**Kick-off: two-legged walking "mech" hobby robot**

We run robotics workshops and own the machines that we use. We need a small two-legged walker that looks like an armoured film mech with a cockpit. We'll put 200 a year into service. Our trainers assemble them and we pay for every repair, so a worn drive or a broken foot must be replaceable with hand tools, without damage to anything else.

**Use.** It walks on a level table in a dry room. Each foot should clear the table by 5 mm, to pass the joints between tables. It must be able to stop at any point in a step, with power on, and not fall. Trainees hold legs still and pick the robot up by whatever sticks out. A stalled drive must not break the structure, and outer pieces must bear the robot's weight.

**Size and mass.** It stands in a storage cell 260 mm high, 220 mm long and 150 mm wide. Mass is 500 g at most, battery included.

**Power.** Our chargers take two-cell 7.4 V lithium packs with an XT30 plug and a three-pole JST XH balance plug. Packs are charged outside the robot and must come out without tools. We want 0.3 hours of walking on a charge, at about 8 W. One switch, reached from outside, must cut all drives.

**Control.** Commands come from our tablets by Bluetooth.

**Cost.** Aim at €150 a robot for parts and bought-in work, with no more than €3,000 of tooling for the whole product. Processes and suppliers are open.

## Design

## What the brief asks of a leg

The robot must balance on one foot at any moment, so the hard load case is a slow step. I budget 410 g, which weighs 4.0 N: about 111 g for each leg and 188 g for torso, battery and hatch. A stalled drive is the second load case.

## Standing on one leg

**1. Four drives in each leg.** A leg with separate hip, knee and ankle pitch, plus roll at hip and ankle, needs five servos. Two parallelograms in series keep the ankle block parallel to the hip block, so the sole stays level in pitch with no ankle pitch servo. That leaves hip roll, thigh, shin and ankle roll. It saves two servos of 13.4 g each and their cost. The price is that the foot can't adapt to a fore-and-aft slope, but the table is level.

**2. Lean as well as sway.** With the torso upright, the standing hip carries the torso 30 mm away and the lifted leg 60 mm away: (0.188 × 30 + 0.111 × 60) × 9.81 = 121 N mm. That is more than the 0.11 N m rating of a 9 g class servo. If the body sways 19 mm and leans 13°, the levers become about 19 and 66 mm, and the hip needs 0.11 N m. At the brief's 500 g it would need 0.13 N m, hence the lower budget.

**3. One servo type throughout.** It gives 0.11 N m rated and 0.22 N m stalled at 6 V.

| Axis | Needs on one leg | Rated |
|---|---|---|
| Hip roll | 0.11 N m | 0.11 N m |
| Thigh and shin | 3.5 N × 31 mm × sin 50° = 0.08 N m in mid-step; 3.6 N × 31 mm × sin 60° = 0.10 N m as a foot lifts | 0.11 N m |
| Ankle roll | 4.0 N × 10 mm = 0.04 N m | 0.11 N m |

**4. Leg length.** With 31 mm links the hip axes are 138 mm above the floor when the legs are straight. The fins rise 99 mm above those axes, so the tallest stance is 237 mm, inside the 260 mm cell.

## A body from one sheet

**5. Laser-cut 2 mm acrylic for all structural plates.** There are 40 plate shapes. €3,000 spread over 40 moulds is €75 each, so moulding is out. Printing 200 sets would be slow and wouldn't give the clean coloured faces. Laser cutting needs no tooling, and one thickness lets every plate share one slot rule: 2.2 mm for sheet gauged at 1.95 to 2.05 mm. Acrylic is brittle, so an outer plate that breaks in the lifting test needs a tougher sheet, such as PETG.

**6. Screws where repairs happen, cement elsewhere.** Hip and ankle blocks are drawn together by screws, so their servos come out. Each foot is cemented into one stiff unit and swapped whole. Its heel slots are long enough for it to slide 2.5 mm forward off the front pivot.

**7. Four screws between torso and legs.** The hip plates tab into the lower deck and are screwed from outside into four tapped aluminium blocks.

## Pivots that stay free when tight

**8. Brass bushes.** A screw tightened on a bare acrylic link would clamp it. Each bush is longer than its link is thick, so the screw bears on metal. The eye is reamed to 3 mm on a 2.96 mm journal, with 0.1 mm end play on nominal sheet. Ball bearings would add cost for joints that only swing slowly.

**9. Stall.** At 0.22 N m a lever pushes 0.22 / 0.031 = 7.1 N at its end. Beside the horn screw that makes 7.1 × 25.6 / (2 × 11.9² / 6) = 3.9 MPa, under the 10 MPa or so that is usual for lasting load on acrylic. The two horn screws, 10.8 mm apart, carry 20 N each.

## Power under the cockpit

**10. Pack and converters.** 8 W for 0.3 h takes 2.4 Wh. A 350 mAh pack holds 0.35 × 7.4 = 2.6 Wh. Each leg has its own 6 V converter. Eight stalled servos draw 8 × 0.8 × 6 = 38 W, about 5.8 A from the pack at 7.4 V and 90% efficiency. That is just under the 6 A fuse and the pack's 7 A. Near 7 V it reaches 6.1 A, slightly over the 6 A ratings of fuse and switch. The board's stall cut-off has to keep that short.

**11. The cockpit is the battery door.** The hatch opens 120°, past its centre, and rests on the bulkhead, leaving both hands free. The pack is strapped to the upper deck beside its XT30 socket. A toggle switch in the tail plate breaks the live core.

**12. Leads.** Clips in the legs hold the leads of the thigh, shin and ankle servos, with a bow of slack at each joint. All leads rise through windows in the lower deck to a clamp on each side plate, then to keyed headers.

## Making

- **Plates:** laser-cut acrylic with lead-ins on most tabs. Eyes in links, levers, insteps and front hip plate are reamed.
- **Knee sleeves (4):** aluminium, sawn and turned, anodised.
- **Pivot bushes (22):** brass, turned.
- **Corner blocks (4):** aluminium bar, sawn, drilled and tapped in a jig.
- **Controller:** FR4 board with converters, fuses, a current sensor and cut-off transistor for each servo, microcontroller and Bluetooth module.
- **Bought:** servos and horns, standoffs, pack, connectors, switch, clips, strap, screws and nuts.

## Assembly and service

1. Centre the servos. Cement the feet, and the bushes into their plates.
2. Build the knees, fit the levers, then close the hip and ankle blocks around their servos.
3. Screw each heel plate to its ankle servo. Lift the foot onto the heel's tabs and slide it back onto its pivot; fit heel screw, stud and lock nut. The sole has a 6 mm driver hole.
4. Hang the legs between the hip plates. Add the lower deck, apron, board and leads.
5. Cement on the main deck with its nose. Screw on the upper deck, push in the board's plug from behind, and add pack and hatch.

To change a foot, remove its heel screw, lock nut and stud. To reach the servo plugs, draw the board's plug and take off the upper deck. A new servo's lead is cut to length and crimped.

## Check against the brief

- **Storage cell:** met; 234 mm high of 260, 195 mm long of 220, 136 mm wide of 150, standing with the hatch shut.
- **Mass:** 410 g by estimate; to be weighed.
- **5 mm foot clearance:** to be tested. The gait lifts 15 mm. I estimate 11 mm with 1° of backlash each way in every servo. With 1.5° and softer servos the foot loses 9 mm, which leaves 15 − 9 = 6 mm; a 12 mm lift would leave only 3 mm and miss. The price is that the lifted leg bends further in the same time.
- **Stopping mid-step:** to be tested. The centre of mass should lie 10 mm inboard of the ankle; beside the ankle the sole reaches at least 13.5 mm.
- **Stalled drive:** lever and horn screws are worked out; the rest of the load path is to be tested. A stalled servo draws 0.8 A and won't trip its 1 A fuse, so a long stall can overheat it, and a hot servo can burn a hand. So the board measures each servo's current and switches off a servo that stays stalled, which also keeps the overload of main fuse and switch short. Current limit and delay have to be found by test on a held leg and on a robot stopped on one leg, whose hip servo must stay on at half its stall torque. The held leg goes slack, so the robot can topple when it is let go. That stays open: the controller should first move the servo's target towards the held leg until the current falls, which has yet to be worked out.
- **Lifting by outer pieces:** to be tested. Claws and fins are the likeliest to break in a fall.
- **7.4 V, 8 W and 0.3 h:** the voltage is met; power is to be tested, and the running time isn't secured with this pack. The walk needs 93% of the pack's energy, and the controller stops it at 7 V. That leaves too little for ageing and for the charge below 7 V, so a larger pack has to be found, with room under the hatch.
- **Charger plugs, tool-free pack, outside switch:** met; the pack has XT30 and three-pole JST XH plugs, hatch and strap open by hand, and the tail's toggle cuts the feed to both converters.
- **Bluetooth:** to be tested; the board's outline and holes are settled, but the controller, converters, servo cut-offs and radio module aren't laid out on it yet.
- **Repair with hand tools:** to be tried on a first build; crimping the lead is the awkward step.
- **€150 and €3,000:** not costed; plates, turned parts, board and bought parts have to be priced for 200 a year. Eight equal servos, one sheet thickness and laser cutting serve both.

The hip servo works right at its rating on every step, so I expect it to wear first. If the robot weighs more than about 420 g, it needs more lean or a stronger hip servo.

design.py (build123d, millimetres) builds the pieces and their assembly, and ends with product, the parts list, where each made piece names the folder of its shop programs. Its other words: bodies: what moves as one, the first standing still; joins: how the copies of a body hold; joints: a tree, each at 0 in the pose drawn; flexible: thin and springy; stops: copies that meet at the end of a range; loops: pins that close a linkage; cables: drawn only; order: each copy with the way it comes from, and how far; show: about six seconds of the product at work; yearly: how many are made in a year; spec: the ratings, loads, sizes and flows of such a product; drives: what moves each axis; balances: it walks, flies, swims or balances. Part 1 of 2:

FILE: design.py
"""Bipedal mech hobby robot: eight micro servos in a frame of laser-cut acrylic plates.

Torso frame: origin midway between the hip axes, +x to the robot's left, -y forward.
Every plate is drawn flat, in the two coordinates that it stands in, and is SHEET thick along its own z.
"""
from collections import defaultdict
from math import acos, atan2, cos, degrees, hypot, radians, sin, sqrt

from build123d import *


# ---------------------------------------------------------------- sheet and fasteners
SHEET = 2
SHEET_LIMITS = (1.95, 2.05)  # each sheet is gauged before it is cut: slots and bushes count on it
PLAY = 0.2  # of a tab in its slot; the laser's kerf offset sets it
LEAD_IN = 0.4  # chamfers at a tab's end
SLOT = SHEET + PLAY
CORNER = 0.6  # outer corners of all plates
WINDOW_CORNER = 1  # of a window in a plate that stands free
SLIT = 1.5  # vent slits, as narrow as the laser cuts them
M2, M2_CORE, M2_CLEAR, M2_PITCH = 2, 1.6, 2.2, 0.4
M16, M16_CLEAR = 1.6, 1.8
NUT_FLATS, NUT_H, LOCK_NUT_H = 4, 1.6, 2.2  # ISO 4032 and ISO 10511, M2
WASHER_D, WASHER_T = 5, 0.3  # ISO 7089, M2
SQUARE_NUT_H, STUD_SCREW_L, STUD_SCREW_KEY = 1.2, 10, 0.9  # DIN 562 and ISO 4026, M2
T_NUT_DEPTH, T_SLOT_DEPTH, T_RELIEF_R = 3.4, 7, 0.4  # captive nut in the heel's edge

# ---------------------------------------------------------------- standoffs and pivots
ROD_D, ROD_FLATS, ROD_CHAMFER = 4, 4, 0.2  # round and hexagon standoffs, M2
TAP_DEPTH, TAP_DRILL_DEPTH, DRILL_POINT = 6, 7.5, 118
STUD_L, PILLAR_STUD_L = 5, 6
KNEE_STUD_L, STUD_RELIEF_W, STUD_RELIEF_D = 3.9, 1.1, 1.5  # of the knee sleeve
PIVOT_HOLE, BUSH_PLAY, END_PLAY = 3, 0.04, 0.1  # the eyes of the legs are reamed H7; play across and along
BUSH_D = PIVOT_HOLE - BUSH_PLAY
BUSH_BORE, BUSH_FLANGE_D, BUSH_FLANGE, BUSH_CHAMFER = 2.1, 4.5, 0.3, 0.15  # pivot bush
JOURNAL_L = SHEET + END_PLAY
BUSH_L = BUSH_FLANGE + JOURNAL_L  # above its plate; its spigot goes through the plate, so that the screw draws metal on metal
BUSH_SEAT = PIVOT_HOLE + PLAY / 2  # the spigot is cemented in it
PIVOT_GAP = BUSH_FLANGE + END_PLAY / 2  # between two plates that swing on a bush
BOARD_SPACER_L = 5

# ---------------------------------------------------------------- micro servo, 9 g class; z = 0 under its ears
# It is bought with the short case of the FS90MG type; the MG90S type is 2.5 deeper under its ears and doesn't fit.
SERVO_W, SERVO_BACK, SERVO_NOSE, SERVO_FOOT, SERVO_BEVEL = 12.2, 6.1, 16.5, 16, 2.5
SERVO_TOP, SERVO_BOSS_D, SERVO_BOSS_TOP, SERVO_IDLER_X, SERVO_IDLER_D = 5.5, 11.8, 9.8, 6.3, 5.4
EAR_T, EAR_L, EAR_HOLES = 2, 4.9, (-8.8, 19.2)
LEAD_Z, LEAD_NOTCH = -9, (1.4, 4)  # where the lead leaves the case, and its way through a window
SPLINE_D, SPLINE_ROOT_D, SPLINE_TEETH, SPLINE_TOP, SPLINE_TAP = 4.8, 4.3, 20, 14, 5
HORN_D, HORN_ARM_W, HORN_T, HORN_HUB_D, HORN_HUB_L, HORN_SCREW_R = 9, 4, 1.5, 6.4, 3.7, 5.4
HORN_SEAT = SPLINE_TOP + PIVOT_GAP  # from under the ears to the outer face of the driven plate
SERVO_RATED, SERVO_STALL, SERVO_SPEED, SERVO_STALL_AMPS = 0.11, 0.22, 700, 0.8  # at 6 V (2.2 kgf cm); rated is half of stall

# ---------------------------------------------------------------- leg
HIP_X = 30
BLOCK_W = 20  # between the sides of hip and ankle block
BLOCK_HALF = BLOCK_W / 2 + SHEET
LINK_L, LINK_W = 31, 5.6
FRONT_PIVOT = (-13, -21)  # in the hip block; the ankle block is the same, upside down
LEVER_SET_BACK, THIGH_RISE, SHIN_DROP = 24, 7, 5  # rear pivots from front pivots
KNEE_PITCH = 7  # thigh pivot to shin pivot
MOUNT_Y = 8  # face that carries the roll servo's ears
SERVO_GAP = 0.5  # under the roll servo's case
PIVOT_PLATE_Y = MOUNT_Y - SERVO_FOOT - SERVO_GAP  # its rear face
FRONT_PLATE_Y = PIVOT_PLATE_Y - 2 * SHEET - PIVOT_GAP  # rear face of front hip plate and instep
REAR_PLATE_Y = MOUNT_Y + HORN_SEAT  # rear face of rear hip plate and heel
TIE = (14, 8.5)  # draws a block's sides onto a sleeve
MOUNT_TAB, PIVOT_TAB = (-15.5, 3.5), (-8.5, 4.5)
BLOCK_SIDE = [(-12, 6.5), (-8, 11), (0, 12.5), (13.5, 12.5), (16.5, 10), (16.5, 5.5), (12.5, 1), (12.5, -8.5), (14.5, -10.5), (14.5, -18.5),
              (-4, -23), (-14, -24.5), (-16, -22.5), (-16, -17), (-12, -14)]
BLOCK_SLITS = [((-5.5, -12.5), (0, -7.5)), ((-5, -6), (0.5, -0.5))]
MOUNT_PLATE = [(4.5, -23.5), (BLOCK_W / 2, -17.5), (BLOCK_W / 2, 8), (4, 12.5)]
PIVOT_PLATE, PIVOT_CROWN = [(BLOCK_W / 2, -10.5), (BLOCK_W / 2, 7), (7, 9)], ((7, -10.5), (0, -12))
PIVOT_DISC_D = 16
LEVER_BOSS_R, LEVER_END_R, LEVER_WAIST = 7.5, 3, (10, 5.5)
# knee: from the thigh's front pivot
KNEE_SPACER_L = 8
KNEE_INNER = BLOCK_W / 2 - KNEE_SPACER_L - SHEET  # face that carries the servos' ears
KNEE_SLEEVE_L = BLOCK_HALF + KNEE_INNER + SHEET + BUSH_FLANGE  # between its stud and its journal
KNEE_SPIGOT_L = SHEET_LIMITS[1]  # through the thickest sheet, so that the sleeve seats on the knee spacer
KNEE_PIVOTS = [(0, 0), (0, -KNEE_PITCH)]
KNEE_SERVOS = [((LEVER_SET_BACK, THIGH_RISE), 13), ((LEVER_SET_BACK, -KNEE_PITCH - SHIN_DROP), 0)]  # axis, tilt
GUARD_SCREW = (26, -2.5)
KNEE_PLATE = [(-3, 1.5), (-3, -8.5), (2.5, -18.5), (7, -21), (31.5, -21.5), (36, -16), (36.5, 8), (35, 14.5), (31, 18.5), (4.5, 13), (1, 11)]
KNEE_GUARD = [(17, -5.5), (33, -5.5), (37, -20), (39, -22.5), (48.5, -21.5), (50, -11), (46.5, 7), (43, 10), (41.5, 15), (33, 14.5), (32, 2.5), (20, -0.5), (17.5, -3)]
GUARD_SLITS = [((39, -6), (43, -5.5)), ((41, -19), (45, -18.5))]

# ---------------------------------------------------------------- foot: from the ankle axis
ANKLE_H, FOOT_TOP, ROUND_R = 27, -17.5, 10
FOOT_UNDER, SOLE_TOP = FOOT_TOP - SHEET, SHEET - ANKLE_H
TOE_X, SPUR_Y = 10.5, 6
FOOT_TABS = (3.5, 7.5)  # of instep and heel, to each side
FOOT_SLIDE = 2.5  # the foot slides back on the heel's tabs until the instep is on its bush
TOE_TOP_TAB, TOE_SOLE_TABS, SPUR_TOP_TAB, HEEL_RIB_TAB = (-7, -1), ((-12, -5), (14, 21)), (3, 7.5), (30, 36)
TOE_PRONG_Y, TOE_PRONG_Z, TOE_END_Y, SOLE_FRONT, SOLE_WAIST = -17.5, -14.5, 24, -17.5, 13.5
DRIVER_HOLE = 6  # in the sole, under the heel screw
CLAW = [(2.5, 0), (5.5, 13), (5, 18), (3, 18), (0, 17)]
CLAW_TAB, CLAW_TAB_PROUD, CLAW_SEAT = (4.5, 12), 0.5, (1, 16.5)
TOE_CLAW, SPUR_CLAW, HEEL_CLAW = ((-37, -ANKLE_H), 50), ((24, -ANKLE_H), 118), ((44, -16.5), 146)  # tip, slope
INSTEP = [(-ROUND_R, 0), (-ROUND_R, -5.5), (-14.5, -9.5), (-14.5, FOOT_TOP), (14.5, FOOT_TOP), (14.5, -14), (17, -12), (17, -1.5), (15.5, 0)]
INSTEP_WINDOW = [(10.5, -4), (11, -13), (14, -13), (14, -4)]
INSTEP_SHIELD = [(0, -15), (4, -13), (4, -12)]
HEEL = [(15, FOOT_TOP), (15, -8.5), (ROUND_R, -4), (ROUND_R, 0)]  # lower part
FOOT_PLATE = [(14, -20.5), (16, -18.5), (18.5, -4), (17.5, 0), (17.5, 23), (6, 39)]
SOLE = [(13.5, SOLE_FRONT), (16.5, -6), (15.5, 2), (SOLE_WAIST, 3.5), (SOLE_WAIST, 9), (15.5, 11), (14.5, 26), (6, 35)]

# ---------------------------------------------------------------- pelvis
LOWER_Z, MAIN_Z, PILLAR_L = 22, 44, 35  # undersides of the decks
LOWER_TOP, MAIN_TOP = LOWER_Z + SHEET, MAIN_Z + SHEET
UPPER_Z = LOWER_TOP + PILLAR_L
UPPER_TOP = UPPER_Z + SHEET
HIP_PLATE = [(HIP_X - 5, -4.5), (37.5, -7), (43.5, 1), (44.5, 14), (42, 18), (37, 18.5), (37, LOWER_Z)]
REAR_HIP_PLATE = [HIP_PLATE[0], (37, -5), (44.5, 3), (45.5, 16), (42.5, 20), (37, 20.5), (35, LOWER_Z)]
HIP_SLITS = [((37.5, 13), (41.5, 13)), ((36.5, 5.5), (40.5, 5.5))]
HIP_TAB = (18, 28)
CORNER_X, CORNER_W, CORNER_L, CORNER_HOLE = 11, 6, 12, 3  # blocks under the lower deck, to which the hip plates are screwed from outside
CORNER_YS = (FRONT_PLATE_Y + CORNER_W / 2, REAR_PLATE_Y - SHEET - CORNER_W / 2)
HIP_SCREW = (CORNER_X - CORNER_HOLE, LOWER_Z - CORNER_W / 2)
APRON_STANDOFF_L, APRON_SCREW, APRON_HOLE, APRON_HOLE_D = 16, (24.5, 13), (0, -13.5), 4.5
APRON_Y = FRONT_PLATE_Y - SHEET - APRON_STANDOFF_L  # its rear face
APRON = [(0, -18.5), (18, -15.5), (19.5, -17), (21, -15.5), (21, -8.5), (20, -8), (21, -7), (21, 6), (27.5, 11), (27.5, 15.5), (25.5, 17.5)]
CHEEK_X, CHEEK_TAB, CHEEK_NOSE, CHEEK_NOSE_L, CHEEK_BEVEL = 16.5, (2, 10), (-2, 12.5), 6, 1.5
CHEEK = [(APRON_Y, -16.5), (-23.5, -16.5), (-19, -6.5), (FRONT_PLATE_Y - SHEET, 0), (FRONT_PLATE_Y - SHEET, 20), (-27, 20), (APRON_Y, 16)]
CHEEK_SLIT = ((-26, -6), (-22.5, -1.5))

# ---------------------------------------------------------------- torso
FRONT_PILLAR = (0, -35.5)
REAR_PILLARS = [(32, 43), (-32, 43), (0, 48)]
PILLAR_HOLE = 5  # in the main deck
LOWER_DECK = [(6, -39.5), (8, -38), (27.5, -38), (29, -24.5), (34.5, -14), (38, 3), (39.5, 13.5), (37, 20), (36.5, 45), (27.5, 60), (18, 60), (14, 53)]
CABLE_WINDOW = ((23, 29), (-6, 18))
MAIN_DECK = [(5.5, -71), (8, -73.5), (22, -73.5), (24, -71.5), (45, -19), (45.5, -13), (41.5, 44), (39.5, 51.5), (25, 77)]
MAIN_WINDOW = [(23, -12), (28, -8), (28, 20), (24, 26), (24, 50), (19, 57.5)]  # over the board's screws and plugs
DECK_CHEVRONS, DECK_CHEVRON = (-49.5, -44.5), [(5, 0), (9, -2)]
UPPER_DECK = [(11, 2), (17, 13.5), (23.5, 21), (31.5, 20.5), (36, 24), (36, 31), (35.5, 46), (23, 52), (23, 66)]
HATCH_W = 40  # between the fins
RIB_X = HATCH_W / 2 - PIVOT_GAP - SHEET  # inner face of nose, chin and tail ribs
SIDE_X, SIDE_TABS, SIDE_NECK = 31, ((-3, 7), (22, 32)), (-2.5, 39)
SIDE_PLATE = [(-13, LOWER_TOP), (SIDE_NECK[1], LOWER_TOP), (SIDE_NECK[1], UPPER_Z), (20, UPPER_Z), (20, 62), (11.5, 62), (SIDE_NECK[0], 54.5),
              (SIDE_NECK[0], MAIN_Z), (-10, MAIN_Z), (-15, 27)]
SIDE_SLITS = [((6, 33.5), (20, 33.5)), ((-4, 29.5), (11, 29.5)), ((1, 48.5), (1.5, 53), (8, 56.5), (12, 57))]
CHIN_RIB = [(-38, LOWER_TOP), (-22, LOWER_TOP), (-22, MAIN_Z), (-58, MAIN_Z)]  # rear edge
CHIN_LOWER_TAB, CHIN_UPPER_TAB = (-34, -27), (-38, -30)
NOSE_RIB = [(-66, 54), (-64.5, 50), (-57, 50), (-57.5, MAIN_TOP), (-41, MAIN_TOP), (-41, 51), (-24, 57), (-9, 57.5), (3.5, 59.5), (7, 67), (2, 74.5), (-31, 71)]
NOSE_TAB, NOSE_SLIT = (-52, -44), ((-62, 52.5), (-58, 54.5))
BULKHEAD_Y, BULKHEAD_TOP, BULKHEAD_LAP, BULKHEAD_TAB = -22, 71.5, 64.5, (27, 30.5)  # rear face
BULKHEAD = [(0, 57), (23, 57), (26.5, 53.5), (26.5, MAIN_TOP), (32.5, MAIN_TOP), (32.5, 56), (22, BULKHEAD_TOP), (10.5, BULKHEAD_TOP), (9, 70)]
NOSE_WALL, NOSE_WALL_TAB = [(28, MAIN_TOP), (28, 55), (26, 57)], (8, 14)  # closes the bulkhead's arch from behind
DASH = [(5, -40.5), (11, -43.5), (RIB_X, -43.5), (RIB_X, -29), (12, BULKHEAD_Y - SLOT)]
DASH_TAB = (-41, -31)
TAIL_RIB = [(60, MAIN_TOP), (76, MAIN_TOP), (77, 56), (81, 58), (81, 76), (78, 79.5), (60, 80)]
TAIL_TAB, TAIL_LAP, TAIL_HOLE = (63, 73), 63, (75.5, 75)
TAIL_PLATE_Y, TAIL_PLATE_TAB = 72, (62, 74)  # rear face
TAIL_PLATE = [(RIB_X, MAIN_TOP), (RIB_X, 76), (13, 78)]
# fang and rail stand on a line that is splayed outward
FANG_AT, FANG_SPLAY = (19.5, -69.5), 21
FANG = [(-3, MAIN_Z), (-6.5, 40.5), (-16, -10), (2, -6.5), (17.5, 18.5), (43, 27), (53.5, MAIN_Z)]
FANG_WINDOW = [(-2.5, 29.5), (-4, 22.5), (6.5, 24.5), (7.5, 26), (18.5, 28.5), (22.5, 34)]
FANG_SLITS = [((-6, 8), (-1, 8.5)), ((-3, 5), (2, 5.5))]
FANG_TABS, FANG_SCREW = ((1, 12), (34, 45)), (23.5, 39)
RAIL = [(-1.5, MAIN_TOP), (55, MAIN_TOP), (58.5, 55.5), (34, 55.5), (31.5, 51), (1.5, 49.5)]
RAIL_SLITS = [((35, 48.5), (38.5, 48.5)), ((42.5, 48.5), (49.5, 48.5))]
RAIL_LUG, RAIL_TAB, LUG_BOTTOM = (17, 29), (48, 53), 35.5
# the quarter plates close the rear corners
QUARTER_AT, QUARTER_SPLAY = (39, 45.5), -30
UPPER_QUARTER = [(0, MAIN_TOP), (20, MAIN_TOP), (22, 55), (16, 61.5), (2.5, 63.5), (0, 61)]
LOWER_QUARTER = [(0, LOWER_TOP), (16, LOWER_TOP), (22, 36), (22, MAIN_Z), (0, MAIN_Z)]
QUARTER_LUG, QUARTER_TAB, QUARTER_SCREW = (4, 12), (15, 20), (8, 39.5)

# ---------------------------------------------------------------- hatch
HATCH_PIVOT, HATCH_BOSS_R = (-7.5, 67.5), 5
HATCH_HOLE = PIVOT_HOLE + PLAY  # as the laser cuts it
HATCH_SPACERS = [(17.5, 82.5), (66.5, 83.5)]
FIN_KNEE, FIN_BROW = (-3.5, 72.5), (14, 87)
FIN = [(HATCH_PIVOT[0], 62.5), (5.5, 62.5), (10.5, 64), (44, 64), (46, UPPER_TOP), (52, UPPER_TOP), (52.5, 65), (60, 65), (60, 61.5), (66, 61.5), (66, 77),
       (73, 83), (79, 84.5), (80, 87.5), (109.5, 94.5), (110.5, 99), (37.5, 93), (31, 87), FIN_BROW, FIN_KNEE, (HATCH_PIVOT[0], FIN_KNEE[1])]
FIN_WINDOW = [(43.5, 86), (56.5, 86), (59, 88), (67, 89), (69, 91), (47.5, 89.5)]
FIN_SLIT = ((47.5, 67.5), (60, 67.5))
ROOF_Z, ROOF_TAB, ROOF_CHEVRONS, ROOF_CHEVRON = 80, (26, 51.5), (41, 51), [(0, 0), (10, 2.5)]
ROOF = [(HATCH_W / 2, 23), (HATCH_W / 2, 58), (12, 61)]
VISOR_AT, VISOR_SLOPE, VISOR_TAB = (9.5, 78.5), 40, (-3.5, 3.5)
VISOR = [(8, -8.5), (HATCH_W / 2, -5), (HATCH_W / 2, 6), (15, 6), (8, 4)]
VISOR_MOUTH = [(0, -3.5), (8, -1.5), (9, 0), (0, -1.5)]

# ---------------------------------------------------------------- electrics
BOARD_W, BOARD_Y, BOARD_T, BOARD_CORNER = 51, (-16, 36), 1.6, 2
BOARD_HOLES = [(x, y) for x in (21.5, -21.5) for y in (-9.5, 30)]
BOARD_Z = LOWER_TOP + BOARD_SPACER_L
PIN_PITCH, PIN_W, PIN_HOLE, PIN_UP, PIN_DOWN, HEADER_H = 2.54, 0.64, 1.0, 6, 3, 2.5  # 0.1 inch header
PLUG_W, PLUG_T, PLUG_H, PLUG_KEY = 7.9, 2.6, 14, 0.8  # JR plug, keyed by two bevels
SHROUD_WALL, SHROUD_H = 0.9, 9
CONTACT_GRIP = 0.03  # a plug's contacts on their pins
PLUG_CAVITY, INLET_CAVITY = 1.8, 2.6  # in which the cores are crimped
HEADER_X, HEADER_YS = 19.5, (-1, 4.5, 10, 15.5)
INLET, INLET_PITCH, INLET_PIN, INLET_HOLE = (-9, 27), 3.96, 1.14, 1.7  # JST VH, side entry
INLET_W, INLET_BODY, INLET_H, INLET_PLUG_L = 7.9, (4, 7.2), 8.5, 10.5
BATTERY, BATTERY_Y = (30, 33, 12.5), 27.5  # two high-rate 603030 cells
STRAP_W, STRAP_T, STRAP_Y = 10, 1, 30
# The pack's two plugs lie behind it under the hatch; it is taken out to a balance charger.
SOCKET_AT, SOCKET, SOCKET_PITCH, SOCKET_PIN, SOCKET_KEY = (-9.5, 53.5), (10.2, 5.2, 9), 5, 2, 1.2  # XT30
SOCKET_WALL, SOCKET_DEPTH, SOCKET_CUP, SOCKET_GRIP = 0.7, 5.5, 3, 7
SOCKET_EARS, SOCKET_EAR_T = 15, 3
BALANCE_AT, BALANCE, BALANCE_PITCH = (9, 57), (9.8, 4.1, 7.5), 2.5  # JST XH, 3 poles
SWITCH_AT, SWITCH_BODY, SWITCH_TAG, SWITCH_TAG_PITCH = (8, 52.5), (13, 8, 10), (0.8, 2, 4), 4.7  # in the tail plate, lever to the rear
SWITCH_D, SWITCH_PITCH, SWITCH_BUSH_L, SWITCH_NUT, SWITCH_LEVER, SWITCH_THROW = 6, 0.75, 7, (8, 1.6), (2.5, 10), 8
SERVO_LEAD_D, BATTERY_LEAD_D, BALANCE_LEAD_D = 1.2, 1.5, 1
RISER_X, CLAMP_Z, CLAMP_H, CLAMP_L, CLAMP_WALL = 27, 36, 7, 25, 1  # a flat-cable clamp on each side plate takes the pull of a leg's leads
# Clips on the inside of a leg's outer plates hold its leads on each side of a joint, where the span between them hardly changes.
CLIP_T, CLIP_W, CLIP_WALL = 3.8, 6, 0.6
FRONT_CLIP, REAR_CLIP, KNEE_CLIP = (-5, -17), (11.2, -3), (3.3, 6)
LEAD_LANE = BLOCK_W / 2 - CLIP_T / 2

POSE = {1: dict(roll=9.5, thigh=21.5, shin=-21.5), -1: dict(roll=3.5, thigh=9, shin=-17)}
HIP_RANGE, THIGH_RANGE, SHIN_RANGE, ANKLE_RANGE = (-15, 25), (-15, 70), (-65, 15), (-30, 30)
# The gait is static: before a foot lifts, the torso sways and leans over the other. The lean takes weight off the standing hip's servo.
SWAY, LEAN, WALK_H, TRACK, STEP, LIFT, FEET_Y = 19, 13, 120, 54, 10, 15, 2
SAG = 3  # degrees that the standing hip adds for the give of servos and pivots
CROUCH = 3
# the side that the torso leans to, then each foot's (place behind the body, lift), left and right
GAIT = [(1, (0, 0), (0, LIFT)), (1, (STEP, 0), (-STEP, 0)), (0, (STEP, 0), (-STEP, 0)), (-1, (STEP, 0), (-STEP, 0)),
        (-1, (0, LIFT), (0, 0)), (-1, (-STEP, 0), (STEP, 0)), (0, (-STEP, 0), (STEP, 0)), (1, (-STEP, 0), (STEP, 0)), (1, (0, 0), (0, LIFT))]


# ================================================================ sketch features
def both_sides(half):
    """A contour that is symmetric about x = 0, from its right half."""
    return [*half, *((-x, y) for x, y in reversed(half) if x)]


def opposite(span):
    return -span[1], -span[0]


def along(point, length, angle):
    return point[0] + length * cos(radians(angle)), point[1] + length * sin(radians(angle))


def contour(points, sharp=(), radius=CORNER):
    """A plate's contour, its outer corners eased."""
    ring = list(zip([points[-1], *points], points, [*points[1:], points[0]]))
    sense = sum(b[0] * c[1] - c[0] * b[1] for _, b, c in ring)
    outer = [b for a, b, c in ring if sense * ((b[0] - a[0]) * (c[1] - b[1]) - (b[1] - a[1]) * (c[0] - b[0])) > 0 and b not in sharp]
    with BuildSketch() as sketch:
        Polygon(*points, align=None)
        fillet([v for v in sketch.vertices() if any(hypot(v.X - x, v.Y - y) < 1e-3 for x, y in outer)], radius)
    return sketch.sketch


def patch(xs, ys):
    with Locations((sum(xs) / 2, sum(ys) / 2)):
        Rectangle(abs(xs[1] - xs[0]), abs(ys[1] - ys[0]))


def tab(xs, ys, *ends):
    """A tab with a lead-in at each of the named ends: left, right, low or high."""
    (x0, x1), (y0, y1), c = sorted(xs), sorted(ys), LEAD_IN
    corners = [({"left", "low"}, (x0, y0), [(x0, y0 + c), (x0 + c, y0)]), ({"right", "low"}, (x1, y0), [(x1 - c, y0), (x1, y0 + c)]),
               ({"right", "high"}, (x1, y1), [(x1, y1 - c), (x1 - c, y1)]), ({"left", "high"}, (x0, y1), [(x0 + c, y1), (x0, y1 - c)])]
    Polygon(*(point for sides, sharp, eased in corners for point in (eased if sides & set(ends) else [sharp])), align=None)


def slot(xs, ys):
    """The opening for a tab of these sizes."""
    with Locations((sum(xs) / 2, sum(ys) / 2)):
        Rectangle(abs(xs[1] - xs[0]) + PLAY, abs(ys[1] - ys[0]) + PLAY, mode=Mode.SUBTRACT)


def window(xs, ys, radius=1):
    with Locations((sum(xs) / 2, sum(ys) / 2)):
        RectangleRounded(abs(xs[1] - xs[0]), abs(ys[1] - ys[0]), radius, mode=Mode.SUBTRACT)


def holes(d, *places):
    with Locations(*places):
        Circle(d / 2, mode=Mode.SUBTRACT)


def slits(*paths):
    for path in paths:
        for (x0, y0), (x1, y1) in zip(path, path[1:]):
            with Locations(((x0 + x1) / 2, (y0 + y1) / 2)):
                SlotCenterToCenter(hypot(x1 - x0, y1 - y0), SLIT, rotation=degrees(atan2(y1 - y0, x1 - x0)), mode=Mode.SUBTRACT)


def chevron(half, y):
    return [(x, y + rise) for x, rise in [*((-x, rise) for x, rise in reversed(half) if x), *half]]


def layer(start):
    """The span that a plate's thickness takes."""
    return start, start + SHEET


def nut_trap(x, edge, way):
    """A T-slot that holds an M2 nut in a plate's edge, relieved where the nut bears."""
    slot((x - M2 / 2, x + M2 / 2), (edge, edge + way * T_SLOT_DEPTH))
    slot((x - NUT_FLATS / 2, x + NUT_FLATS / 2), (edge + way * (T_NUT_DEPTH + PLAY / 2), edge + way * (T_NUT_DEPTH + PLAY / 2 + NUT_H)))
    holes(2 * T_RELIEF_R, *((x + s * (NUT_FLATS + PLAY) / 2, edge + way * (T_NUT_DEPTH + T_RELIEF_R)) for s in (1, -1)))


def servo_cutout(axis, angle):
    """Window, notch for the lead and ear holes for a micro servo whose long end points along angle."""
    with Locations(Location(axis, angle)):
        slot((-SERVO_BACK, SERVO_NOSE), (-SERVO_W / 2, SERVO_W / 2))
        slot((-SERVO_BACK - LEAD_NOTCH[0], 0), (-LEAD_NOTCH[1] / 2, LEAD_NOTCH[1] / 2))
        slot((EAR_HOLES[0] + PLAY / 2, 0), (-M2 / 2, M2 / 2))
        holes(M2_CLEAR, *((x, 0) for x in EAR_HOLES))


def horn_cutout(x):
    holes(HORN_HUB_D + PLAY, (x, 0))
    holes(M16_CLEAR, (x - HORN_SCREW_R, 0), (x + HORN_SCREW_R, 0))


def claw_seat(claw):
    """The edge of a rib that a claw lies on, from its lower end up, with the tab."""
    tip, slope = claw
    outward = slope + (90 if slope < 90 else -90)
    height = SHEET + CLAW_TAB_PROUD
    steps = [(CLAW_SEAT[0], 0), (CLAW_TAB[0], 0), (CLAW_TAB[0], height), (CLAW_TAB[1], height), (CLAW_TAB[1], 0), (CLAW_SEAT[1], 0)]
    return [along(along(tip, up, slope), out, outward) for up, out in steps]


def spline_points(grow=0):
    return [along((0, 0), (SPLINE_ROOT_D if k % 2 else SPLINE_D) / 2 + grow, k * 180 / SPLINE_TEETH) for k in range(2 * SPLINE_TEETH)]


# ================================================================ leg plates
def make_block_side(lever_rise=None):
    with BuildPart() as side:
        with BuildSketch():
            add(contour(BLOCK_SIDE))
            slot((MOUNT_Y - 2 * SHEET, MOUNT_Y), MOUNT_TAB)
            slot(layer(PIVOT_PLATE_Y - SHEET), PIVOT_TAB)
            holes(M2_CLEAR, TIE)
            holes(BUSH_SEAT, FRONT_PIVOT)
            if lever_rise:
                holes(BUSH_SEAT, (FRONT_PIVOT[0] + LEVER_SET_BACK, FRONT_PIVOT[1] + lever_rise))
            slits(*BLOCK_SLITS)
        extrude(amount=SHEET)
    return side.part


def make_outer_side():
    return make_block_side()


def make_hip_inner_side():
    return make_block_side(THIGH_RISE)


def make_ankle_inner_side():
    return make_block_side(SHIN_DROP)


def make_servo_mount():
    with BuildPart() as mount:
        with BuildSketch():
            add(contour(both_sides(MOUNT_PLATE)))
            tab((-BLOCK_HALF, BLOCK_HALF), MOUNT_TAB, "left", "right")
            servo_cutout((0, 0), -90)
        extrude(amount=SHEET)
    return mount.part


def make_pivot_plate():
    with BuildPart() as plate:
        with BuildSketch():
            add(contour(both_sides(PIVOT_PLATE)))
            with BuildLine():
                crown = ThreePointArc(*both_sides(PIVOT_CROWN))
                Line(crown @ 1, crown @ 0)
            make_face()
            tab((-BLOCK_HALF, BLOCK_HALF), PIVOT_TAB, "left", "right")
            Rectangle(NUT_FLATS + PLAY, NUT_FLATS + PLAY, mode=Mode.SUBTRACT)  # holds the pivot's square nut
        extrude(amount=SHEET)
    return plate.part


def make_pivot_disc():
    with BuildPart() as disc:
        with BuildSketch():
            Circle(PIVOT_DISC_D / 2)
            holes(BUSH_SEAT, (0, 0))
        extrude(amount=SHEET)
    return disc.part


def make_link():
    with BuildPart() as link:
        with BuildSketch():
            with Locations((LINK_L / 2, 0)):
                SlotCenterToCenter(LINK_L, LINK_W)
            holes(PIVOT_HOLE, (0, 0), (LINK_L, 0))
        extrude(amount=SHEET)
    return link.part


def make_lever():
    x, half = LEVER_WAIST
    with BuildPart() as lever:
        with BuildSketch():
            Circle(LEVER_BOSS_R)
            Polygon((0, -LEVER_BOSS_R + 1), (x, -half), (LINK_L, -LEVER_END_R), (LINK_L, LEVER_END_R), (x, half), (0, LEVER_BOSS_R - 1), align=None)
            with Locations((LINK_L, 0)):
                Circle(LEVER_END_R)
            horn_cutout(0)
            holes(PIVOT_HOLE, (LINK_L, 0))
        extrude(amount=SHEET)
    return lever.part


def make_knee_plate():
    with BuildPart() as plate:
        with BuildSketch():
            add(contour(KNEE_PLATE))
            for axis, tilt in KNEE_SERVOS:
                servo_cutout(axis, 180 + tilt)
            holes(BUSH_SEAT, *KNEE_PIVOTS)
            holes(M2_CLEAR, GUARD_SCREW)
        extrude(amount=SHEET)
    return plate.part


def make_knee_guard():
    with BuildPart() as guard:
        with BuildSketch():
            add(contour(KNEE_GUARD))
            holes(M2_CLEAR, GUARD_SCREW)
            slits(*GUARD_SLITS)
        extrude(amount=SHEET)
    return guard.part


# ================================================================ foot plates
def make_instep():
    with BuildPart() as instep:
        with BuildSketch():
            add(contour(INSTEP, sharp=INSTEP[:1]))
            Circle(ROUND_R)
            for span in (FOOT_TABS, opposite(FOOT_TABS)):
                tab(span, layer(FOOT_UNDER), "low")
            holes(PIVOT_HOLE, (0, 0))
            Polygon(*INSTEP_WINDOW, align=None, mode=Mode.SUBTRACT)
            Polygon(*both_sides(INSTEP_SHIELD), align=None, mode=Mode.SUBTRACT)
        extrude(amount=SHEET)
    return instep.part


def make_heel():
    with BuildPart() as heel:
        with BuildSketch():
            add(contour(both_sides(HEEL), sharp=both_sides(HEEL[-1:])))
            Circle(ROUND_R)
            for span in (FOOT_TABS, opposite(FOOT_TABS)):
                tab(span, layer(FOOT_UNDER), "low")
            horn_cutout(0)
            nut_trap(0, FOOT_TOP, 1)
        extrude(amount=SHEET)
    return heel.part


def make_foot_plate():
    with BuildPart() as plate:
        with BuildSketch():
            add(contour(both_sides(FOOT_PLATE)))
            for s in (1, -1):
                slot([s * x for x in FOOT_TABS], layer(FRONT_PLATE_Y - SHEET))
                slot([s * x for x in FOOT_TABS], (REAR_PLATE_Y - SHEET, REAR_PLATE_Y + FOOT_SLIDE))
                slot(layer(s * TOE_X - SHEET / 2), TOE_TOP_TAB)
                slot(layer(s * TOE_X - SHEET / 2), (FOOT_PLATE[0][1], TOE_PRONG_Y))
                slot([s * x for x in SPUR_TOP_TAB], layer(SPUR_Y - SHEET / 2))
            slot(layer(-SHEET / 2), HEEL_RIB_TAB)
            holes(M2_CLEAR, (0, REAR_PLATE_Y - SHEET / 2))
        extrude(amount=SHEET)
    return plate.part


def make_sole():
    with BuildPart() as sole:
        with BuildSketch():
            add(contour(both_sides(SOLE)))
            for s in (1, -1):
                for span in TOE_SOLE_TABS:
                    slot(layer(s * TOE_X - SHEET / 2), span)
            holes(DRIVER_HOLE, (0, REAR_PLATE_Y - SHEET / 2))
        extrude(amount=SHEET)
    return sole.part


def make_toe_rib():
    seat = claw_seat(TOE_CLAW)
    back = [(TOE_PRONG_Y, TOE_PRONG_Z), (TOE_PRONG_Y, FOOT_UNDER), (TOE_END_Y, FOOT_UNDER), (TOE_END_Y, SOLE_TOP),
            (SOLE_FRONT - PLAY, SOLE_TOP), (SOLE_FRONT - 1.5, -ANKLE_H), (seat[0][0] + 2, -ANKLE_H)]
    with BuildPart() as rib:
        with BuildSketch():
            add(contour(seat + back, sharp=seat[:1]))
            tab(TOE_TOP_TAB, layer(FOOT_UNDER), "high")
            for span in TOE_SOLE_TABS:
                tab(span, (PLAY - ANKLE_H, SOLE_TOP), "low")
            slot(layer(SPUR_Y - SHEET / 2), (SOLE_TOP, (SOLE_TOP + FOOT_UNDER) / 2))  # half lap with the spur rib
        extrude(amount=SHEET)
    return rib.part


def make_spur_rib():
    seat = claw_seat(SPUR_CLAW)
    half = [(SOLE_WAIST + PLAY, SOLE_TOP), (seat[0][0] - 2, -ANKLE_H), *seat[:5], (seat[4][0], FOOT_UNDER)]
    with BuildPart() as rib:
        with BuildSketch():
            Polygon(*both_sides(half), align=None)
            for s in (1, -1):
                tab([s * x for x in SPUR_TOP_TAB], layer(FOOT_UNDER), "high")
                slot(layer(s * TOE_X - SHEET / 2), ((SOLE_TOP + FOOT_UNDER) / 2, FOOT_UNDER))
        extrude(amount=SHEET)
    return rib.part


def make_heel_rib():
    seat = claw_seat(HEEL_CLAW)
    with BuildPart() as rib:
        with BuildSketch():
            Polygon(*seat, (HEEL_RIB_TAB[0] - 2, FOOT_TOP), (seat[0][0] - 2, FOOT_TOP), align=None)
            tab(HEEL_RIB_TAB, layer(FOOT_UNDER), "low")
        extrude(amount=SHEET)
    return rib.part


def make_claw():
    with BuildPart() as claw:
        with BuildSketch():
            add(contour(both_sides(CLAW)))
            slot(layer(-SHEET / 2), CLAW_TAB)
        extrude(amount=SHEET)
    return claw.part


# ================================================================ pelvis plates
def hip_plate_sketch(half):
    with BuildSketch() as sketch:
        add(contour(both_sides(half), sharp=both_sides(half[:2])))
        with Locations((HIP_X, 0), (-HIP_X, 0)):
            Circle(ROUND_R)
        for s in (1, -1):
            tab([s * x for x in HIP_TAB], layer(LOWER_Z), "high")
            holes(M2_CLEAR, (s * HIP_SCREW[0], HIP_SCREW[1]))
    return sketch.sketch


def make_front_hip_plate():
    with BuildPart() as plate:
        with BuildSketch():
            add(hip_plate_sketch(HIP_PLATE))
            for s in (1, -1):
                holes(PIVOT_HOLE, (s * HIP_X, 0))
                holes(M2_CLEAR, (s * APRON_SCREW[0], APRON_SCREW[1]))
                slot([s * x for x in layer(CHEEK_X)], CHEEK_TAB)
                slits(*([(s * x, z) for x, z in path] for path in HIP_SLITS))
        extrude(amount=SHEET)
    return plate.part


def make_rear_hip_plate():
    with BuildPart() as plate:
        with BuildSketch():
            add(hip_plate_sketch(REAR_HIP_PLATE))
            for s in (1, -1):
                horn_cutout(s * HIP_X)
        extrude(amount=SHEET)
    return plate.part


def make_corner_block():
    """Its top lies on the deck's underside at z = 0; both holes are tapped M2."""
    with BuildPart() as block:
        Box(CORNER_L, CORNER_W, CORNER_W, align=(Align.CENTER, Align.CENTER, Align.MAX))
        with Locations((CORNER_HOLE, 0)):
            Hole(M2 / 2)
        with Locations(Location((-CORNER_HOLE, 0, -CORNER_W / 2), (90, 0, 0))):
            Hole(M2 / 2)
    return block.part


def make_apron():
    with BuildPart() as apron:
        with BuildSketch():
            add(contour(both_sides(APRON)))
            holes(APRON_HOLE_D, APRON_HOLE)
            for s in (1, -1):
                holes(M2_CLEAR, (s * APRON_SCREW[0], APRON_SCREW[1]))
                slot([s * x for x in layer(CHEEK_X)], CHEEK_NOSE)
        extrude(amount=SHEET)
    return apron.part


def make_apron_cheek():
    front = APRON_Y - CHEEK_NOSE_L
    with BuildPart() as cheek:
        with BuildSketch() as sketch:
            add(contour(CHEEK))
            tab(layer(FRONT_PLATE_Y - SHEET), CHEEK_TAB, "right")
            patch((front, APRON_Y), CHEEK_NOSE)
            chamfer(sketch.vertices().group_by(Axis.X)[0], CHEEK_BEVEL)
            slits(CHEEK_SLIT)
        extrude(amount=SHEET)
    return cheek.part


# ================================================================ torso plates
def splayed(at, splay, s):
    """On a deck: y runs along a splayed plate, and x = 0 is its outer face."""
    return Location((s * at[0], at[1]), -s * splay)


def make_lower_deck():
    with BuildPart() as deck:
        with BuildSketch():
            add(contour(both_sides(LOWER_DECK)))
            holes(M2_CLEAR, FRONT_PILLAR, *REAR_PILLARS, *BOARD_HOLES)
            for s in (1, -1):
                for y in (FRONT_PLATE_Y, REAR_PLATE_Y):
                    slot([s * x for x in HIP_TAB], layer(y - SHEET))
                holes(M2_CLEAR, *((s * (CORNER_X + CORNER_HOLE), y) for y in CORNER_YS))
                for span in SIDE_TABS:
                    slot([s * x for x in layer(SIDE_X)], span)
                slot([s * x for x in layer(RIB_X)], CHIN_LOWER_TAB)
                window([s * x for x in CABLE_WINDOW[0]], CABLE_WINDOW[1], 2)
        extrude(amount=SHEET)
    return deck.part


def make_main_deck():
    with BuildPart() as deck:
        with BuildSketch():
            add(contour(both_sides(MAIN_DECK)))
            add(contour(both_sides(MAIN_WINDOW)), mode=Mode.SUBTRACT)
            holes(PILLAR_HOLE, FRONT_PILLAR, *REAR_PILLARS[:2])
            slits(*(chevron(DECK_CHEVRON, y) for y in DECK_CHEVRONS))
            for s in (1, -1):
                outer, inner = (0, -s * SHEET), (-s * SHEET, -2 * s * SHEET)
                for span in (NOSE_TAB, CHIN_UPPER_TAB, TAIL_TAB):
                    slot([s * x for x in layer(RIB_X)], span)
                slot([s * x for x in layer(SIDE_X)], SIDE_NECK)
                slot([s * x for x in BULKHEAD_TAB], layer(BULKHEAD_Y - SHEET))
                slot([s * x for x in NOSE_WALL_TAB], layer(BULKHEAD_Y))
                with Locations(splayed(FANG_AT, FANG_SPLAY, s)):
                    for span in FANG_TABS:
                        slot(outer, span)
                    for span in (RAIL_LUG, RAIL_TAB):
                        slot(inner, span)
                with Locations(splayed(QUARTER_AT, QUARTER_SPLAY, s)):
                    slot(outer, QUARTER_LUG)
                    slot(inner, QUARTER_TAB)
        extrude(amount=SHEET)
    return deck.part


def make_upper_deck():
    with BuildPart() as deck:
        with BuildSketch():
            add(contour(both_sides(UPPER_DECK)))
            holes(M2_CLEAR, *REAR_PILLARS)
            with Locations(SOCKET_AT):
                Rectangle(SOCKET[0] + PLAY, SOCKET[1] + PLAY, mode=Mode.SUBTRACT)
                holes(M2_CLEAR, (SOCKET_EARS / 2, 0), (-SOCKET_EARS / 2, 0))
            for s in (1, -1):
                slot([s * x for x in layer(RIB_X)], (TAIL_LAP, UPPER_DECK[-1][1]))
                slot([s * x for x in layer(BATTERY[0] / 2)], (STRAP_Y - STRAP_W / 2, STRAP_Y + STRAP_W / 2))
        extrude(amount=SHEET)
    return deck.part


def make_side_plate():
    with BuildPart() as plate:
        with BuildSketch():
            add(contour(SIDE_PLATE))
            for span in SIDE_TABS:
                tab(span, layer(LOWER_Z), "low")
            slits(*SIDE_SLITS)
        extrude(amount=SHEET)
    return plate.part


def make_chin_rib():
    with BuildPart() as rib:
        with BuildSketch():
            add(contour(CHIN_RIB))
            tab(CHIN_LOWER_TAB, layer(LOWER_Z), "low")
            tab(CHIN_UPPER_TAB, layer(MAIN_Z), "high")
        extrude(amount=SHEET)
    return rib.part


def make_nose_rib():
    with BuildPart() as rib:
        with BuildSketch():
            add(contour(NOSE_RIB))
            tab(NOSE_TAB, layer(MAIN_Z), "low")
            slot(DASH_TAB, layer(UPPER_Z))
            slot(layer(BULKHEAD_Y - SHEET), (MAIN_TOP, BULKHEAD_LAP - PLAY / 2))
            holes(BUSH_SEAT, HATCH_PIVOT)
            slits(NOSE_SLIT)
        extrude(amount=SHEET)
    return rib.part


def make_bulkhead():
    with BuildPart() as bulkhead:
        with BuildSketch():
            add(contour(both_sides(BULKHEAD)))
            for s in (1, -1):
                tab([s * x for x in BULKHEAD_TAB], layer(MAIN_Z), "low")
                slot([s * x for x in layer(RIB_X)], (BULKHEAD_LAP + PLAY / 2, BULKHEAD_TOP))
        extrude(amount=SHEET)
    return bulkhead.part


def make_nose_wall():
    with BuildPart() as wall:
        with BuildSketch():
            add(contour(both_sides(NOSE_WALL)))
            for s in (1, -1):
                tab([s * x for x in NOSE_WALL_TAB], layer(MAIN_Z), "low")
        extrude(amount=SHEET)
    return wall.part


def make_dash():
    with BuildPart() as dash:
        with BuildSketch():
            add(contour(both_sides(DASH)))
            tab((-RIB_X - SHEET, RIB_X + SHEET), DASH_TAB, "left", "right")
            holes(M2_CLEAR, FRONT_PILLAR)
        extrude(amount=SHEET)
    return dash.part


def make_tail_rib():
    with BuildPart() as rib:
        with BuildSketch():
            add(contour(TAIL_RIB))
            tab(TAIL_TAB, layer(MAIN_Z), "low")
            slot((TAIL_RIB[0][0], TAIL_LAP), layer(UPPER_Z))  # half lap with the upper deck
            holes(M2_CLEAR, TAIL_HOLE)
            slot(layer(TAIL_PLATE_Y - SHEET), TAIL_PLATE_TAB)
        extrude(amount=SHEET)
    return rib.part


def make_tail_plate():
    with BuildPart() as plate:
        with BuildSketch():
            add(contour(both_sides(TAIL_PLATE)))
            tab((-RIB_X - SHEET, RIB_X + SHEET), TAIL_PLATE_TAB, "left", "right")
            holes(SWITCH_D + PLAY, SWITCH_AT)
        extrude(amount=SHEET)
    return plate.part


def make_fang():
    with BuildPart() as fang:
        with BuildSketch():
            add(contour(FANG))
            for span in FANG_TABS:
                tab(span, layer(MAIN_Z), "high")
            add(contour(FANG_WINDOW, sharp=FANG_WINDOW[-1:], radius=WINDOW_CORNER), mode=Mode.SUBTRACT)
            holes(M2_CLEAR, FANG_SCREW)
            slits(*FANG_SLITS)
        extrude(amount=SHEET)
    return fang.part


def make_rail():
    with BuildPart() as rail:
        with BuildSketch():
            add(contour(RAIL))
            tab(RAIL_LUG, (LUG_BOTTOM, MAIN_TOP), "low")
            tab(RAIL_TAB, layer(MAIN_Z), "low")
            holes(M2_CLEAR, FANG_SCREW)
            slits(*RAIL_SLITS)
        extrude(amount=SHEET)
    return rail.part


def make_upper_quarter():
    with BuildPart() as plate:
        with BuildSketch():
            add(contour(UPPER_QUARTER))
            tab(QUARTER_LUG, (LUG_BOTTOM, MAIN_TOP), "low")
            holes(M2_CLEAR, QUARTER_SCREW)
        extrude(amount=SHEET)
    return plate.part


def make_lower_quarter():
    with BuildPart() as plate:
        with BuildSketch():
            add(contour(LOWER_QUARTER))
            tab(QUARTER_TAB, layer(MAIN_Z), "high")
            holes(M2_CLEAR, QUARTER_SCREW)
        extrude(amount=SHEET)
    return plate.part


# ================================================================ hatch plates
def make_fin():
    with BuildPart() as fin:
        with BuildSketch():
            add(contour(FIN, sharp=(FIN[0], FIN[-1])))
            with Locations(HATCH_PIVOT):
                Circle(HATCH_BOSS_R)
            holes(HATCH_HOLE, HATCH_PIVOT)
            holes(M2_CLEAR, *HATCH_SPACERS)
            slot(ROOF_TAB, layer(ROOF_Z))
            with Locations(Location(VISOR_AT, VISOR_SLOPE)):
                slot(VISOR_TAB, layer(-SHEET / 2))
            Polygon(*FIN_WINDOW, align=None, mode=Mode.SUBTRACT)
            slits(FIN_SLIT)
        extrude(amount=SHEET)
    return fin.part


def make_roof():
    with BuildPart() as roof:
        with BuildSketch():
            add(contour(both_sides(ROOF)))
            tab((-HATCH_W / 2 - SHEET, HATCH_W / 2 + SHEET), ROOF_TAB, "left", "right")
            slits(*(chevron(ROOF_CHEVRON, y) for y in ROOF_CHEVRONS))
        extrude(amount=SHEET)
    return roof.part


def make_visor():
    with BuildPart() as visor:
        with BuildSketch():
            add(contour(both_sides(VISOR)))
            tab((-HATCH_W / 2 - SHEET, HATCH_W / 2 + SHEET), VISOR_TAB, "left", "right")
            Polygon(*both_sides(VISOR_MOUTH), align=None, mode=Mode.SUBTRACT)
        extrude(amount=SHEET)
    return visor.part


# ================================================================ turned pieces, along z from 0
UP = (Align.CENTER, Align.CENTER, Align.MIN)
DOWN = (Align.CENTER, Align.CENTER, Align.MAX)
DRILL_TIP = M2_CORE / 2 * cos(radians(DRILL_POINT / 2)) / sin(radians(DRILL_POINT / 2))


def tapped_end(z, way):
    """Half section of a blind M2 hole, from the axis to its mouth at z."""
    steps = [(0, TAP_DRILL_DEPTH + DRILL_TIP), (M2_CORE / 2, TAP_DRILL_DEPTH), (M2_CORE / 2, TAP_DEPTH), (M2 / 2, TAP_DEPTH), (M2 / 2, 0)]
    return [(r, z + way * depth) for r, depth in steps]

def make_knee_sleeve():
    """A spigot for the inner knee plate and a stud for the knee spacer at one end, the inner link's journal at the other."""
    r, c, end = ROD_D / 2, ROD_CHAMFER, KNEE_SLEEVE_L + JOURNAL_L
    stud = [(0, -KNEE_STUD_L), (M2 / 2 - c, -KNEE_STUD_L), (M2 / 2, c - KNEE_STUD_L), (M2 / 2, -STUD_RELIEF_W), (STUD_RELIEF_D / 2, -STUD_RELIEF_W), (STUD_RELIEF_D / 2, 0)]
    spigot = [(BUSH_D / 2 - BUSH_CHAMFER, 0), (BUSH_D / 2, BUSH_CHAMFER), (BUSH_D / 2, KNEE_SPIGOT_L)]
    journal = [(BUSH_D / 2, KNEE_SLEEVE_L), (BUSH_D / 2, end - BUSH_CHAMFER), (BUSH_D / 2 - BUSH_CHAMFER, end)]
    with BuildPart() as sleeve:
        with BuildSketch(Plane.XZ):
            Polygon(*stud, *spigot, (r, KNEE_SPIGOT_L), (r, KNEE_SLEEVE_L), *journal, *reversed(tapped_end(end, -1)), align=None)
        revolve(axis=Axis.Z)
    return sleeve.part


def make_pivot_bush():
    """Its flange stands on z = 0, with the journal above and the spigot below."""
    with BuildPart() as bush:
        with Locations((0, 0, -SHEET)):
            Cylinder(BUSH_D / 2, SHEET + BUSH_L, align=UP)
        chamfer(bush.edges().filter_by(GeomType.CIRCLE), BUSH_CHAMFER)
        Cylinder(BUSH_FLANGE_D / 2, BUSH_FLANGE, align=UP)
        Hole(BUSH_BORE / 2)
    return bush.part


# ================================================================ bought standoffs, along z from 0
def tapped_spans(length, stud=0):
    """A standoff's inside threads: right through a short one, else at each end that has no stud."""
    if length < 2 * TAP_DEPTH:
        return [(0, length)]
    return [(length, length - TAP_DEPTH), *([] if stud else [(0, TAP_DEPTH)])]


def make_standoff(length, hexagon=False, stud=0):
    with BuildPart() as standoff:
        with BuildSketch():
            if hexagon:
                RegularPolygon(ROD_FLATS / 2, 6, major_radius=False)
            else:
                Circle(ROD_D / 2)
        extrude(amount=length)
        chamfer(standoff.edges().filter_by(Plane.XY), ROD_CHAMFER)
        if stud:
            Cylinder(M2 / 2, stud, align=DOWN)
        for span in tapped_spans(length, stud):
            with Locations((0, 0, min(span))):
                Cylinder(M2 / 2, abs(span[1] - span[0]), align=UP, mode=Mode.SUBTRACT)
    return standoff.part


def make_tie_sleeve():
    with BuildPart() as tube:
        Cylinder(ROD_D / 2, BLOCK_W, align=UP)
        chamfer(tube.edges().filter_by(GeomType.CIRCLE), ROD_CHAMFER)
        Hole(M2_CLEAR / 2)
    return tube.part


# ================================================================ board and bought pieces
def header_pins():
    return [(s * HEADER_X + k * PIN_PITCH, y) for s in (1, -1) for y in HEADER_YS for k in (-1, 0, 1)]


def make_board():
    with BuildPart() as board:
        with BuildSketch():
            with Locations((0, sum(BOARD_Y) / 2)):
                RectangleRounded(BOARD_W, BOARD_Y[1] - BOARD_Y[0], BOARD_CORNER)
            holes(M2_CLEAR, *BOARD_HOLES)
            holes(PIN_HOLE, *header_pins())
            holes(INLET_HOLE, *((INLET[0] + s * INLET_PITCH / 2, INLET[1]) for s in (1, -1)))
        extrude(amount=BOARD_T)
    return board.part


def make_servo_case():
    middle, length = (SERVO_NOSE - SERVO_BACK) / 2, SERVO_NOSE + SERVO_BACK
    with BuildPart() as case:
        with Locations((middle, 0, -SERVO_FOOT)):
            Box(length, SERVO_W, SERVO_FOOT + SERVO_TOP, align=UP)
        chamfer(case.edges().group_by(Axis.Z)[0].sort_by(Axis.X)[-1], SERVO_BEVEL)
        with Locations((middle, 0, 0)):
            Box(length + 2 * EAR_L, SERVO_W, EAR_T, align=UP)
        Cylinder(SERVO_BOSS_D / 2, SERVO_BOSS_TOP, align=UP)
        with Locations((SERVO_IDLER_X, 0, 0)):
            Cylinder(SERVO_IDLER_D / 2, SERVO_BOSS_TOP, align=UP)
        with Locations(*((x, 0, EAR_T) for x in EAR_HOLES)):
            Hole(M2_CLEAR / 2)
        with Locations((0, 0, SERVO_TOP)):
            Cylinder(SPLINE_D / 2 + 0.03, SERVO_BOSS_TOP, align=UP, mode=Mode.SUBTRACT)
    return case.part


def make_servo_output():
    """Micro servo spline, 4.8 mm, 20 teeth."""
    with BuildPart() as output:
        with Locations((0, 0, SERVO_TOP)):
            Cylinder(SPLINE_D / 2, SERVO_BOSS_TOP - SERVO_TOP, align=UP)
        with BuildSketch(Plane.XY.offset(SERVO_BOSS_TOP)):
            Polygon(*spline_points(-0.01), align=None)
        extrude(amount=SPLINE_TOP - SERVO_BOSS_TOP)
        with Locations((0, 0, SPLINE_TOP)):
            Cylinder(M2 / 2, SPLINE_TAP, align=DOWN, mode=Mode.SUBTRACT)
    return output.part


def make_horn():
    with BuildPart() as horn:
        with BuildSketch():
            Circle(HORN_D / 2)
            SlotCenterToCenter(2 * HORN_SCREW_R, HORN_ARM_W)
        extrude(amount=HORN_T)
        Cylinder(HORN_HUB_D / 2, HORN_HUB_L, align=DOWN)
        with BuildSketch(Plane.XY.offset(SPLINE_TOP - HORN_SEAT)):
            Polygon(*spline_points(0.01), align=None)
        extrude(amount=-HORN_HUB_L, mode=Mode.SUBTRACT)
        Hole(M2_CLEAR / 2)
        with Locations((HORN_SCREW_R, 0), (-HORN_SCREW_R, 0)):
            Hole(M16_CLEAR / 2)
    return horn.part


def make_pan_screw(d, length):
    """ISO 7045."""
    r, high = d, 0.8 * d
    with BuildPart() as screw:
        with BuildSketch(Plane.XZ):
            with BuildLine():
                Polyline((0.6 * r, high), (0, high), (0, -length), (0.38 * d, -length), (d / 2, 0.12 * d - length), (d / 2, 0), (r, 0), (r, 0.4 * high))
                RadiusArc((r, 0.4 * high), (0.6 * r, high), -0.7 * d)
            make_face()
        revolve(axis=Axis.Z)
        with BuildSketch(Plane.XY.offset(high)):
            Rectangle(d, d / 4)
            Rectangle(d / 4, d)
        extrude(amount=-0.6 * high, mode=Mode.SUBTRACT)
    return screw.part


def make_hex_bolt(length):
    """ISO 4017."""
    with BuildPart() as bolt:
        with BuildSketch():
            RegularPolygon(NUT_FLATS / 2, 6, major_radius=False)
        extrude(amount=0.7 * M2)
        Cylinder(M2 / 2, length, align=DOWN)
    return bolt.part


def make_nut(d, height=None):
    """ISO 4032, or with a height ISO 10511."""
    with BuildPart() as nut:
        with BuildSketch():
            RegularPolygon(d, 6, major_radius=False)
        extrude(amount=round(0.8 * d, 1))
        if height:
            Cylinder(d - 0.1, height, align=UP)
        Hole(d / 2)
    return nut.part


def make_square_nut():
    """DIN 562."""
    with BuildPart() as nut:
        Box(NUT_FLATS, NUT_FLATS, SQUARE_NUT_H, align=UP)
        Hole(M2 / 2)
    return nut.part


def make_pivot_stud():
    """ISO 4026."""
    with BuildPart() as stud:
        Cylinder(M2 / 2, STUD_SCREW_L, align=DOWN)
        chamfer(stud.edges().filter_by(GeomType.CIRCLE).sort_by(Axis.Z)[0], ROD_CHAMFER)
        with BuildSketch():
            RegularPolygon(STUD_SCREW_KEY / 2, 6, major_radius=False)
        extrude(amount=-M2, mode=Mode.SUBTRACT)
    return stud.part


def make_washer():
    with BuildPart() as washer:
        Cylinder(WASHER_D / 2, WASHER_T, align=UP)
        Hole(M2_CLEAR / 2)
    return washer.part


def keyed(wide, thick, key, grow=0):
    """A connector's outline, with a bevel on both corners of one long side."""
    x, y = wide / 2 + grow, thick / 2 + grow
    return both_sides([(x - key, -y), (x, key - y), (x, y)])


def make_servo_header():
    """Its shroud takes the plug one way round only."""
    with BuildPart() as header:
        Box(PLUG_W + PLAY + 2 * SHROUD_WALL, PLUG_T + PLAY + 2 * SHROUD_WALL, SHROUD_H, align=UP)
        with BuildSketch(Plane.XY.offset(HEADER_H)):
            Polygon(*keyed(PLUG_W, PLUG_T, PLUG_KEY, PLAY / 2), align=None)
        extrude(amount=SHROUD_H, mode=Mode.SUBTRACT)
        with BuildSketch(Plane.XY.offset(-PIN_DOWN)):
            with GridLocations(PIN_PITCH, 0, 3, 1):
                Rectangle(PIN_W, PIN_W)
        extrude(amount=PIN_DOWN + HEADER_H + PIN_UP)
    return header.part


def make_servo_plug():
    with BuildPart() as plug:
        with BuildSketch():
            Polygon(*keyed(PLUG_W, PLUG_T, PLUG_KEY), align=None)
        extrude(amount=PLUG_H)
        with GridLocations(PIN_PITCH, 0, 3, 1):
            Box(PIN_W - CONTACT_GRIP, PIN_W - CONTACT_GRIP, PIN_UP, align=UP, mode=Mode.SUBTRACT)
            with Locations((0, 0, PIN_UP - 1)):
                Box(PLUG_CAVITY, PLUG_CAVITY, PLUG_H, align=UP, mode=Mode.SUBTRACT)
    return plug.part


def make_board_inlet():
    half = INLET_PIN / 2
    with BuildPart() as inlet:
        with BuildSketch():
            patch((-INLET_W / 2, INLET_W / 2), INLET_BODY)
        extrude(amount=INLET_H)
        with BuildSketch(*(Plane.YZ.offset(x) for x in (-INLET_PITCH / 2, INLET_PITCH / 2))):
            patch((-half, half), (-PIN_DOWN, INLET_H / 2))
            patch((-half, INLET_BODY[1] + PIN_UP), (INLET_H / 2 - half, INLET_H / 2 + half))
        extrude(amount=half, both=True)
    return inlet.part


def make_board_plug():
    with BuildPart() as plug:
        Box(INLET_W, INLET_H - 2, INLET_PLUG_L, align=UP)
        with GridLocations(INLET_PITCH, 0, 2, 1):
            Box(INLET_PIN - CONTACT_GRIP, INLET_PIN - CONTACT_GRIP, PIN_UP, align=UP, mode=Mode.SUBTRACT)
            with Locations((0, 0, PIN_UP - 1)):
                Box(INLET_CAVITY, INLET_CAVITY, INLET_PLUG_L, align=UP, mode=Mode.SUBTRACT)
    return plug.part


def make_battery_inlet():
    """XT30 socket, its mouth at z = 0; its ears lie under the deck."""
    wide, thick, high = SOCKET
    with BuildPart() as inlet:
        Box(wide, thick, high, align=DOWN)
        with BuildSketch(Plane.XY.offset(-SHEET)):
            SlotCenterToCenter(SOCKET_EARS, thick)
            holes(M2, (SOCKET_EARS / 2, 0), (-SOCKET_EARS / 2, 0))
        extrude(amount=-SOCKET_EAR_T)
        with BuildSketch():
            Polygon(*keyed(wide, thick, SOCKET_KEY, -SOCKET_WALL), align=None)
        extrude(amount=-SOCKET_DEPTH, mode=Mode.SUBTRACT)
        with BuildSketch(Plane.XY.offset(-SOCKET_WALL)):
            with GridLocations(SOCKET_PITCH, 0, 2, 1):
                Circle(SOCKET_PIN / 2)
        extrude(amount=SOCKET_WALL - high - SOCKET_CUP)
    return inlet.part


def make_battery_plug():
    """XT30 plug, its shoulder at z = 0."""
    wide, thick, _ = SOCKET
    with BuildPart() as plug:
        Box(wide, thick, SOCKET_GRIP, align=UP)
        with BuildSketch():
            Polygon(*keyed(wide, thick, SOCKET_KEY, -SOCKET_WALL - PLAY / 2), align=None)
        extrude(amount=PLAY - SOCKET_DEPTH)
        with GridLocations(SOCKET_PITCH, 0, 2, 1):
            Hole((SOCKET_PIN - CONTACT_GRIP) / 2)
    return plug.part
